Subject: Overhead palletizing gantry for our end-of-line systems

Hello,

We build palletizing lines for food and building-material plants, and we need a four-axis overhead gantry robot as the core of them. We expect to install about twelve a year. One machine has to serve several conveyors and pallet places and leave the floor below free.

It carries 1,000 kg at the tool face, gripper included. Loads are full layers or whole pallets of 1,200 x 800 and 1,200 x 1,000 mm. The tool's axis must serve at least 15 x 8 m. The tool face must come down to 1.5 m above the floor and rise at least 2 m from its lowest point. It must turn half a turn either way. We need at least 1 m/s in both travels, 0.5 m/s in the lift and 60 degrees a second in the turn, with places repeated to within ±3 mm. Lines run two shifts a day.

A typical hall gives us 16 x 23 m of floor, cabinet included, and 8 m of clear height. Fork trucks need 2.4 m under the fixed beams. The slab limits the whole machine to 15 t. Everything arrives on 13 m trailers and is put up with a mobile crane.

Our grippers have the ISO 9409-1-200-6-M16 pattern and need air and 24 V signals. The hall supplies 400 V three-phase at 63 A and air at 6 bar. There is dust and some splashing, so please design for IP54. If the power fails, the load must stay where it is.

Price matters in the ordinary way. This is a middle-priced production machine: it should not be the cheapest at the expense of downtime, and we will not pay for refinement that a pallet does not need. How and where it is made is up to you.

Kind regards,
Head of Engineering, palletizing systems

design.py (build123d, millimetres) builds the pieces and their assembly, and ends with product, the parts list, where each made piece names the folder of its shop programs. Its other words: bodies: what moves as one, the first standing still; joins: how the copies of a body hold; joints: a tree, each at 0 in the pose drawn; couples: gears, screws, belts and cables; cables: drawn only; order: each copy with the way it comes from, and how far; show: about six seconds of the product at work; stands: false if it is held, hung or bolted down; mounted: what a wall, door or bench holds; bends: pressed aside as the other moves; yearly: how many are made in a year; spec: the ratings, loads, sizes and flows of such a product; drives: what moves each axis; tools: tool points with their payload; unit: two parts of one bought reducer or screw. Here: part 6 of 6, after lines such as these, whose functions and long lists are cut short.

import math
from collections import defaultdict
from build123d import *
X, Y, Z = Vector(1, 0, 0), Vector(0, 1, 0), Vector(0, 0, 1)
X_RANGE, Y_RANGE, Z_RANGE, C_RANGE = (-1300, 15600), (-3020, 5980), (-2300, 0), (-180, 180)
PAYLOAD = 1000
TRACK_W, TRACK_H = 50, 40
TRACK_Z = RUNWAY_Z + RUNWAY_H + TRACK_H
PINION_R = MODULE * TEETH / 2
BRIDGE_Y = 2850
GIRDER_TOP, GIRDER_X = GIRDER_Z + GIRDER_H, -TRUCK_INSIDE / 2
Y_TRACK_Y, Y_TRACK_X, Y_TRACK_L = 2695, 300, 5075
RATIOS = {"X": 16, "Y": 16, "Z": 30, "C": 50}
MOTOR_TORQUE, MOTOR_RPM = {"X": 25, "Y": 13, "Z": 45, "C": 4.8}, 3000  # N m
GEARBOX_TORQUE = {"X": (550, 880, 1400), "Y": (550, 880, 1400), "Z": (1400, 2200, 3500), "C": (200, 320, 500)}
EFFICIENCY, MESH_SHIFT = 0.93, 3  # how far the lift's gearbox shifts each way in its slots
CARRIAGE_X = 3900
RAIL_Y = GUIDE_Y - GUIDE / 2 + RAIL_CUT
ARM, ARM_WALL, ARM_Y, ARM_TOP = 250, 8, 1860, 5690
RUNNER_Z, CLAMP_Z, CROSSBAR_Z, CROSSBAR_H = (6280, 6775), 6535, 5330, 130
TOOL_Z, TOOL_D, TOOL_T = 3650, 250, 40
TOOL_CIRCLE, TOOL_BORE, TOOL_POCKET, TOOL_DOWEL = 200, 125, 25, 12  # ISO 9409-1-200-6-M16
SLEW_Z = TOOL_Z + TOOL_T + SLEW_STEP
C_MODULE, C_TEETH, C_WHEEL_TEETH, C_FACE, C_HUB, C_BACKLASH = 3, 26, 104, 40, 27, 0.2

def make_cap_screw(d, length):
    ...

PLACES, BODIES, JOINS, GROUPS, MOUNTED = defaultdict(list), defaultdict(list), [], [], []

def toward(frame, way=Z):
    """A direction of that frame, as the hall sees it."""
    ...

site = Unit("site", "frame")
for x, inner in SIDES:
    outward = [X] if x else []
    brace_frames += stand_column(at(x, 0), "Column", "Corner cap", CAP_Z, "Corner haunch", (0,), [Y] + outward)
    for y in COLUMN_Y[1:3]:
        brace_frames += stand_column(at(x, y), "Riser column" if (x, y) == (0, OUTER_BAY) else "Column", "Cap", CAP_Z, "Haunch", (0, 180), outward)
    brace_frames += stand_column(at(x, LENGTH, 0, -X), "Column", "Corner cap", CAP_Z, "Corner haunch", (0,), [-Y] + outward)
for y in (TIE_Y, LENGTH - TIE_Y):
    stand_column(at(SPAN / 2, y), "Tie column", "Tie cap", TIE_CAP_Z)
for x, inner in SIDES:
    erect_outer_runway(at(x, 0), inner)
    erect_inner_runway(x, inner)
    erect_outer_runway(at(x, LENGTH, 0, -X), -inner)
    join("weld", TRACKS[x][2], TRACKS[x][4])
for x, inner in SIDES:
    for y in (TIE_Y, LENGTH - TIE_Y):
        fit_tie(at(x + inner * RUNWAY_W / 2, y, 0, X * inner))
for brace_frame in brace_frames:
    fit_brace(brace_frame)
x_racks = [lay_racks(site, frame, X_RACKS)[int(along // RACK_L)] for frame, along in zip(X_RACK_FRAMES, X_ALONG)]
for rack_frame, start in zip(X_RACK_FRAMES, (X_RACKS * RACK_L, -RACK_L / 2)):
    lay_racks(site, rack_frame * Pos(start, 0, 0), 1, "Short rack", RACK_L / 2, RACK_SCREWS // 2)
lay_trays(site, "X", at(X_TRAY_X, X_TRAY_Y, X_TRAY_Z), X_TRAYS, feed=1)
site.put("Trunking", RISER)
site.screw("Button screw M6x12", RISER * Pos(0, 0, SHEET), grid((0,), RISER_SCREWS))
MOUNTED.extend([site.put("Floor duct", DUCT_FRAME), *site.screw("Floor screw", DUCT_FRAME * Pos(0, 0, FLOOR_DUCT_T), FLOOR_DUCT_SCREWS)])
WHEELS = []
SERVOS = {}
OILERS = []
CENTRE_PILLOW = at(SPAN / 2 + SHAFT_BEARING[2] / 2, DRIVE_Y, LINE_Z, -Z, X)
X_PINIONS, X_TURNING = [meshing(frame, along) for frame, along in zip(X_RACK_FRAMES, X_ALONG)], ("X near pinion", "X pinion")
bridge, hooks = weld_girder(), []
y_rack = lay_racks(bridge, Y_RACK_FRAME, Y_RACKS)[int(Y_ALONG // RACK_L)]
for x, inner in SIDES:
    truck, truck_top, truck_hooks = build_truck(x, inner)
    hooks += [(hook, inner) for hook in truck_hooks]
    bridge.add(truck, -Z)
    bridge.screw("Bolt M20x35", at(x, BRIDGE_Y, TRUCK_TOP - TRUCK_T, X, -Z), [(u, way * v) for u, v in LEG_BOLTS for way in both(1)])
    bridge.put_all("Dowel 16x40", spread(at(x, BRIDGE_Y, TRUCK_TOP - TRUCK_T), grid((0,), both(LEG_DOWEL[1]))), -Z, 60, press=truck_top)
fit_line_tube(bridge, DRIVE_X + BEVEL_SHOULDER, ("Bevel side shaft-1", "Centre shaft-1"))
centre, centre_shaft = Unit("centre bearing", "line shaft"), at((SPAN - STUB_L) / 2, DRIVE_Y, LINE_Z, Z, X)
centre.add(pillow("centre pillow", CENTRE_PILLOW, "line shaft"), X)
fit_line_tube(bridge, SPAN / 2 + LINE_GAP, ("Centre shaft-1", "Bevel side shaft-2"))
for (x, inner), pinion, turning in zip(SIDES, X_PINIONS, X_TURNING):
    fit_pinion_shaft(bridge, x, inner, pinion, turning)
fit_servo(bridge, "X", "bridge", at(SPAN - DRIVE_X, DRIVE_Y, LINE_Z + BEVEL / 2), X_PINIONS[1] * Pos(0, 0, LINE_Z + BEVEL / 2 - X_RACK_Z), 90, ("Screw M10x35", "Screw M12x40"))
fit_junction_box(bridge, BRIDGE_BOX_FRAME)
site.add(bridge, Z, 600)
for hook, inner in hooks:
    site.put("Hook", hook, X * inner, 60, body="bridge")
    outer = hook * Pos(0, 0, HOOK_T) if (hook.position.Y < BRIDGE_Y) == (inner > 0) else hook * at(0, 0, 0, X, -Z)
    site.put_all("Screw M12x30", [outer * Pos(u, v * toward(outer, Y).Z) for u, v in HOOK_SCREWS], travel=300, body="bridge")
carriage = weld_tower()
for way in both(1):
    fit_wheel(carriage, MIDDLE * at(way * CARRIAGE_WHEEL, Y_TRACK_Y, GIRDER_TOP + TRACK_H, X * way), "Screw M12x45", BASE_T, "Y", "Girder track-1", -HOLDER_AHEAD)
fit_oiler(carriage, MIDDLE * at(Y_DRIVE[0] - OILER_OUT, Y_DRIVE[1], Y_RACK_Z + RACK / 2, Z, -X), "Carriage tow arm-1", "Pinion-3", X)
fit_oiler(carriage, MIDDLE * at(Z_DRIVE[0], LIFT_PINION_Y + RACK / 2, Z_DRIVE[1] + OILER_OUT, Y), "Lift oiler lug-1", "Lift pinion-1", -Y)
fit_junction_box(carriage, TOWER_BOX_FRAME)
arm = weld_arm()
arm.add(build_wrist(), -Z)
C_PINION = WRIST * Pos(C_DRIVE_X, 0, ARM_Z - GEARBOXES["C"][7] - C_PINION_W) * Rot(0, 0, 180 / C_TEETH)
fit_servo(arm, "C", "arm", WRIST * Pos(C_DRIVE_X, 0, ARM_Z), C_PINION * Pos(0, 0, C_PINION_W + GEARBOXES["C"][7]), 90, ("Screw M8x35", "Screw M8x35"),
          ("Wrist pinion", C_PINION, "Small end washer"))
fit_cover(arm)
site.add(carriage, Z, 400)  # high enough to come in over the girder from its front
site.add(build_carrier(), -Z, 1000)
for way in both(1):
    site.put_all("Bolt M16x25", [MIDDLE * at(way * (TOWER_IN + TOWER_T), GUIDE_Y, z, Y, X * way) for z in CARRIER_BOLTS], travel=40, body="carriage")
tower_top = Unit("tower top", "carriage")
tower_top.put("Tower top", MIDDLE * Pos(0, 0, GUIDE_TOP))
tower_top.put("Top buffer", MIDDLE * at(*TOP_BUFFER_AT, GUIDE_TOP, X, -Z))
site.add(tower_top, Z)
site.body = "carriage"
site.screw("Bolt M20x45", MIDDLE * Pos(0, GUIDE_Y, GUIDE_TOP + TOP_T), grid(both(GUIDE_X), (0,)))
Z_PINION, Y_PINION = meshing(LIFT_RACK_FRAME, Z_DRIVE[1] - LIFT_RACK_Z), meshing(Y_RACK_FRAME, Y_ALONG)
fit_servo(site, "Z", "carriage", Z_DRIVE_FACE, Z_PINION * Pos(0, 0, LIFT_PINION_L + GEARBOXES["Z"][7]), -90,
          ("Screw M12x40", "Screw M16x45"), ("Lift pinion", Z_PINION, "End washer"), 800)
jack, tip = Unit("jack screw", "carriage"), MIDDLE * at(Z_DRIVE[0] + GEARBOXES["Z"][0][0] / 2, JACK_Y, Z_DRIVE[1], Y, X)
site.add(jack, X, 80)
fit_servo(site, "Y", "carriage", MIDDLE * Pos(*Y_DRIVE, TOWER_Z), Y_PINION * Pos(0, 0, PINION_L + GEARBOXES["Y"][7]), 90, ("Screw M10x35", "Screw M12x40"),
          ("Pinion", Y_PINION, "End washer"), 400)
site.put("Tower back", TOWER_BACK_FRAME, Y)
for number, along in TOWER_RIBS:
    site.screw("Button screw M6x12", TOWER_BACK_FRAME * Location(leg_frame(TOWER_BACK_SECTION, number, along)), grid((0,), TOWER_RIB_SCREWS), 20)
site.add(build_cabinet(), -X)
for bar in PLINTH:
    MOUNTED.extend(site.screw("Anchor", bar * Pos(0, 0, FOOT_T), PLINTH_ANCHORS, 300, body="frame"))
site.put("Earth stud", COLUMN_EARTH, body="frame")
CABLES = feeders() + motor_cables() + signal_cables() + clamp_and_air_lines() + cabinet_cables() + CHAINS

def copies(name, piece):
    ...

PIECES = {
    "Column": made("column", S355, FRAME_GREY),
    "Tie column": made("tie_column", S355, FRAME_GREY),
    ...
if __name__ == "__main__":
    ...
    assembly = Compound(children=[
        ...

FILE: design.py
        *copies("Screw M12x40", make_cap_screw(12, 40)),  # Screw M12x40
        *copies("Screw M12x45", make_cap_screw(12, 45)),  # Screw M12x45
        *copies("Screw M12x55", make_cap_screw(12, 55)),  # Screw M12x55
        *copies("Screw M16x45", make_cap_screw(16, 45)),  # Screw M16x45
    ])


def hinge(name, on, place):
    return {"name": name, "type": "hinge", "on": on, "moves": name, "at": list(place.position), "axis": list(toward(place))}


def slide(name, on, moves, place, axis, stroke):
    return {"name": name, "type": "slide", "on": on, "moves": moves, "at": place, "axis": list(axis), "range": list(stroke)}


def geared(follows, drive, ratio, *between):
    return {"follows": follows, "drive": drive, "ratio": ratio, "between": list(between)}

def servo_drive(axis, lever, per_turn):
    """lever: the pinion's radius in metres, or one over the last stage's ratio; per_turn: how far one turn of the pinion moves the axis."""
    rated, peak = (round(min(times * MOTOR_TORQUE[axis] * RATIOS[axis], most) * EFFICIENCY / lever, -1) for times, most in zip((1, 2), GEARBOX_TORQUE[axis]))
    speed = round(MOTOR_RPM / 60 / RATIOS[axis] * per_turn)
    return {"joint": axis, "by": [f"{axis} motor-1", f"{axis} rotor-1"], "rated": rated, "peak": peak, "speed": speed, "brake": True}


PINION_TURN = math.degrees(1 / PINION_R)  # degrees a millimetre

product = {
    "name": "Overhead four-axis palletizing gantry",
    "yearly": 12,
    "pieces": PIECES,
    "bodies": dict(BODIES),
    "joins": JOINS,
    "joints": [
        slide("X", "frame", "bridge", [0, BRIDGE_Y, TRACK_Z], Y, X_RANGE),
        slide("Y", "bridge", "carriage", [CARRIAGE_X, Y_TRACK_Y, GIRDER_TOP + TRACK_H], X, Y_RANGE),
        slide("Z", "carriage", "arm", [CARRIAGE_X, RAIL_Y, CLAMP_Z], Z, Z_RANGE),
        {"name": "C", "type": "hinge", "on": "arm", "moves": "flange", "at": [CARRIAGE_X, ARM_Y, SLEW_Z], "axis": [0, 0, 1], "range": list(C_RANGE)},
        *[hinge(name, "bridge", place) for name, place in zip(X_TURNING, X_PINIONS)],
        hinge("line shaft", "bridge", CENTRE_PILLOW),
        hinge("Y pinion", "carriage", Y_PINION),
        hinge("Z pinion", "carriage", Z_PINION),
        hinge("C pinion", "arm", C_PINION),
        *[hinge(f"{axis} rotor", body, case) for axis, (body, case, _) in SERVOS.items()],
        *[hinge(body, on, axle) for body, on, axle, *_ in WHEELS],
    ],
    "couples": [
        geared("X pinion", "X", -PINION_TURN, "Pinion-2", x_racks[1]),
        geared("X near pinion", "X", PINION_TURN, "Pinion-1", x_racks[0]),
        geared("line shaft", "X pinion", -1, "Bevel side shaft-2", "Bevel hollow shaft-2") | {"unit": True},
        geared("Y pinion", "Y", -PINION_TURN, "Pinion-3", y_rack),
        geared("Z pinion", "Z", PINION_TURN, "Lift pinion-1", "Lift rack-1"),
        geared("C pinion", "C", -C_WHEEL_TEETH / C_TEETH, "Wrist pinion-1", "Wrist wheel-1"),
        *[geared(f"{axis} rotor", f"{axis} pinion", ratio, f"{axis} gearbox input-1", f"{axis} gearbox output-1") | {"unit": True} for axis, ratio in RATIOS.items()],
        *[{"follows": body, "drive": axis, "between": [wheel, track], "friction": True} for body, _, _, axis, wheel, track in WHEELS],
    ],
    "bends": OILERS,
    "drives": [
        *[servo_drive(axis, PINION_R / 1000, 360 / PINION_TURN) for axis in "XYZ"],
        servo_drive("C", C_TEETH / C_WHEEL_TEETH, 360 * C_TEETH / C_WHEEL_TEETH),
    ],
    "tools": [{"on": "Tool flange-1", "at": [CARRIAGE_X, ARM_Y, TOOL_Z], "payload_kg": PAYLOAD}],
    # Rails
    #   400 V three-phase, 45 A, from the hall's lockable switch: isolator with 50 A fuses, line filter, two safety contactors in series, supply module.
    #   600 V link, 50 A, from the supply module to the four drives; what the lift gives back goes to the mains, or to the resistor if they fail.
    #   24 V, 40 A, from the control supply (fed behind the isolator) to the fused terminal strip; from there 10 A to the supply module and on to each drive, for logic and brakes.
    #   Air, 6 bar, through the service unit and the 12 mm hose to the coupling in the tool flange; the hose is drawn as a cable
    #   Earth from the isolator to the chassis stud, and on to the shell, each door, both halves of the back and the second column; bridge, carriage and arm have it from their motors.
    # Each motor has one hybrid cable for power, 24 V brake and encoder, from the drive that also switches its brake:
    #   X: 16 A, 32 A peak, first travel drive, 16 mm (4 x 2.5 mm2).    Y: 8 A, 16 A peak, second travel drive, 14 mm (4 x 1.5 mm2).
    #   Z: 29 A, 48 A peak, lift drive, 20 mm (4 x 6 mm2).              C: 3 A, 4 A peak, wrist drive, 12 mm (4 x 1 mm2).
    # Every lead has a plug before each chain that it runs through; those in the arm are drawn in first, and get their plugs then.
    # The control cable, 8 mm (14 cores), runs from the strip over the bridge's board (two X switches) and the tower's board (two Y and two Z switches)
    #   to the wrist's splitter (C switch, tool socket), with 24 V, a core of its own from each switch to an input of the safety controller, and a bus pair for the gripper.
    # The switches are normally closed: 24 V means clear, so a broken core, a loose plug or a blown fuse stops the axis. On a cam the safety controller has the drive
    #   watch its speed on a ramp that ends at 150 mm/s at the stroke's end; on a flag it stops the axis, and lets it go only toward mid-stroke, by the absolute encoder.
    # Each drive sends its axis's safe position over the bus. The safety controller keeps the wrist's torque off and its brake shut while the arm is less than 1050 down,
    #   or the bridge or carriage less than 1000 from its near end. It stops all axes if the arm is higher than that with the wrist not at 0 or 180 degrees,
    #   if the carriage is on that stretch with the arm less than 1300 down, or if either is on its stretch with the wrist not at a multiple of 90 degrees.
    # The two rail clamps, 24 V 2 A, hang on the 6 mm cable (2 x 1.5 mm2) from an output of the safety controller; they close when it drops.
    # The stop button's two channels go to the safety controller. A 7 mm lead to each drive ramps it down, shuts its brake and takes its torque off, on two channels;
    #   then the clamps drop and both contactors open;
    #   the hall's fence, whose gate switch does the same, is left out
    # Start and reset buttons, panel, both fans and the air dump valve hang on the strip; the panel talks to the PC, whose bus runs from drive to drive.
    "cables": CABLES,
    "order": GROUPS + site.steps,
    "show": [
        {"move": {"Y": -2000, "Z": -2300}, "seconds": 1.3},
        {"move": {"Z": -1050}, "seconds": 0.6},
        {"move": {"X": 6000, "Y": 1300, "C": 180}, "seconds": 1.8},
        {"move": {"Z": -2000}, "seconds": 0.6},
        {"move": {"Z": -1050}, "seconds": 0.5},
        {"move": {"X": 0, "Y": 0, "C": 0}, "seconds": 1.4},
        {"move": {"Z": 0}, "seconds": 0.5},
    ],
    "stands": False,
    "mounted": MOUNTED,
    "spec": {
        "grams": 13_000_000,
        "volts": 400, "watts": 30000, "ip": 54,
        "loads": [{"on": "Tool flange-1", "newtons": 9.81 * PAYLOAD, "way": [0, 0, -1]}],
        "mates": [["Tool flange-1", f"PCD {TOOL_CIRCLE}"]],
    },
}
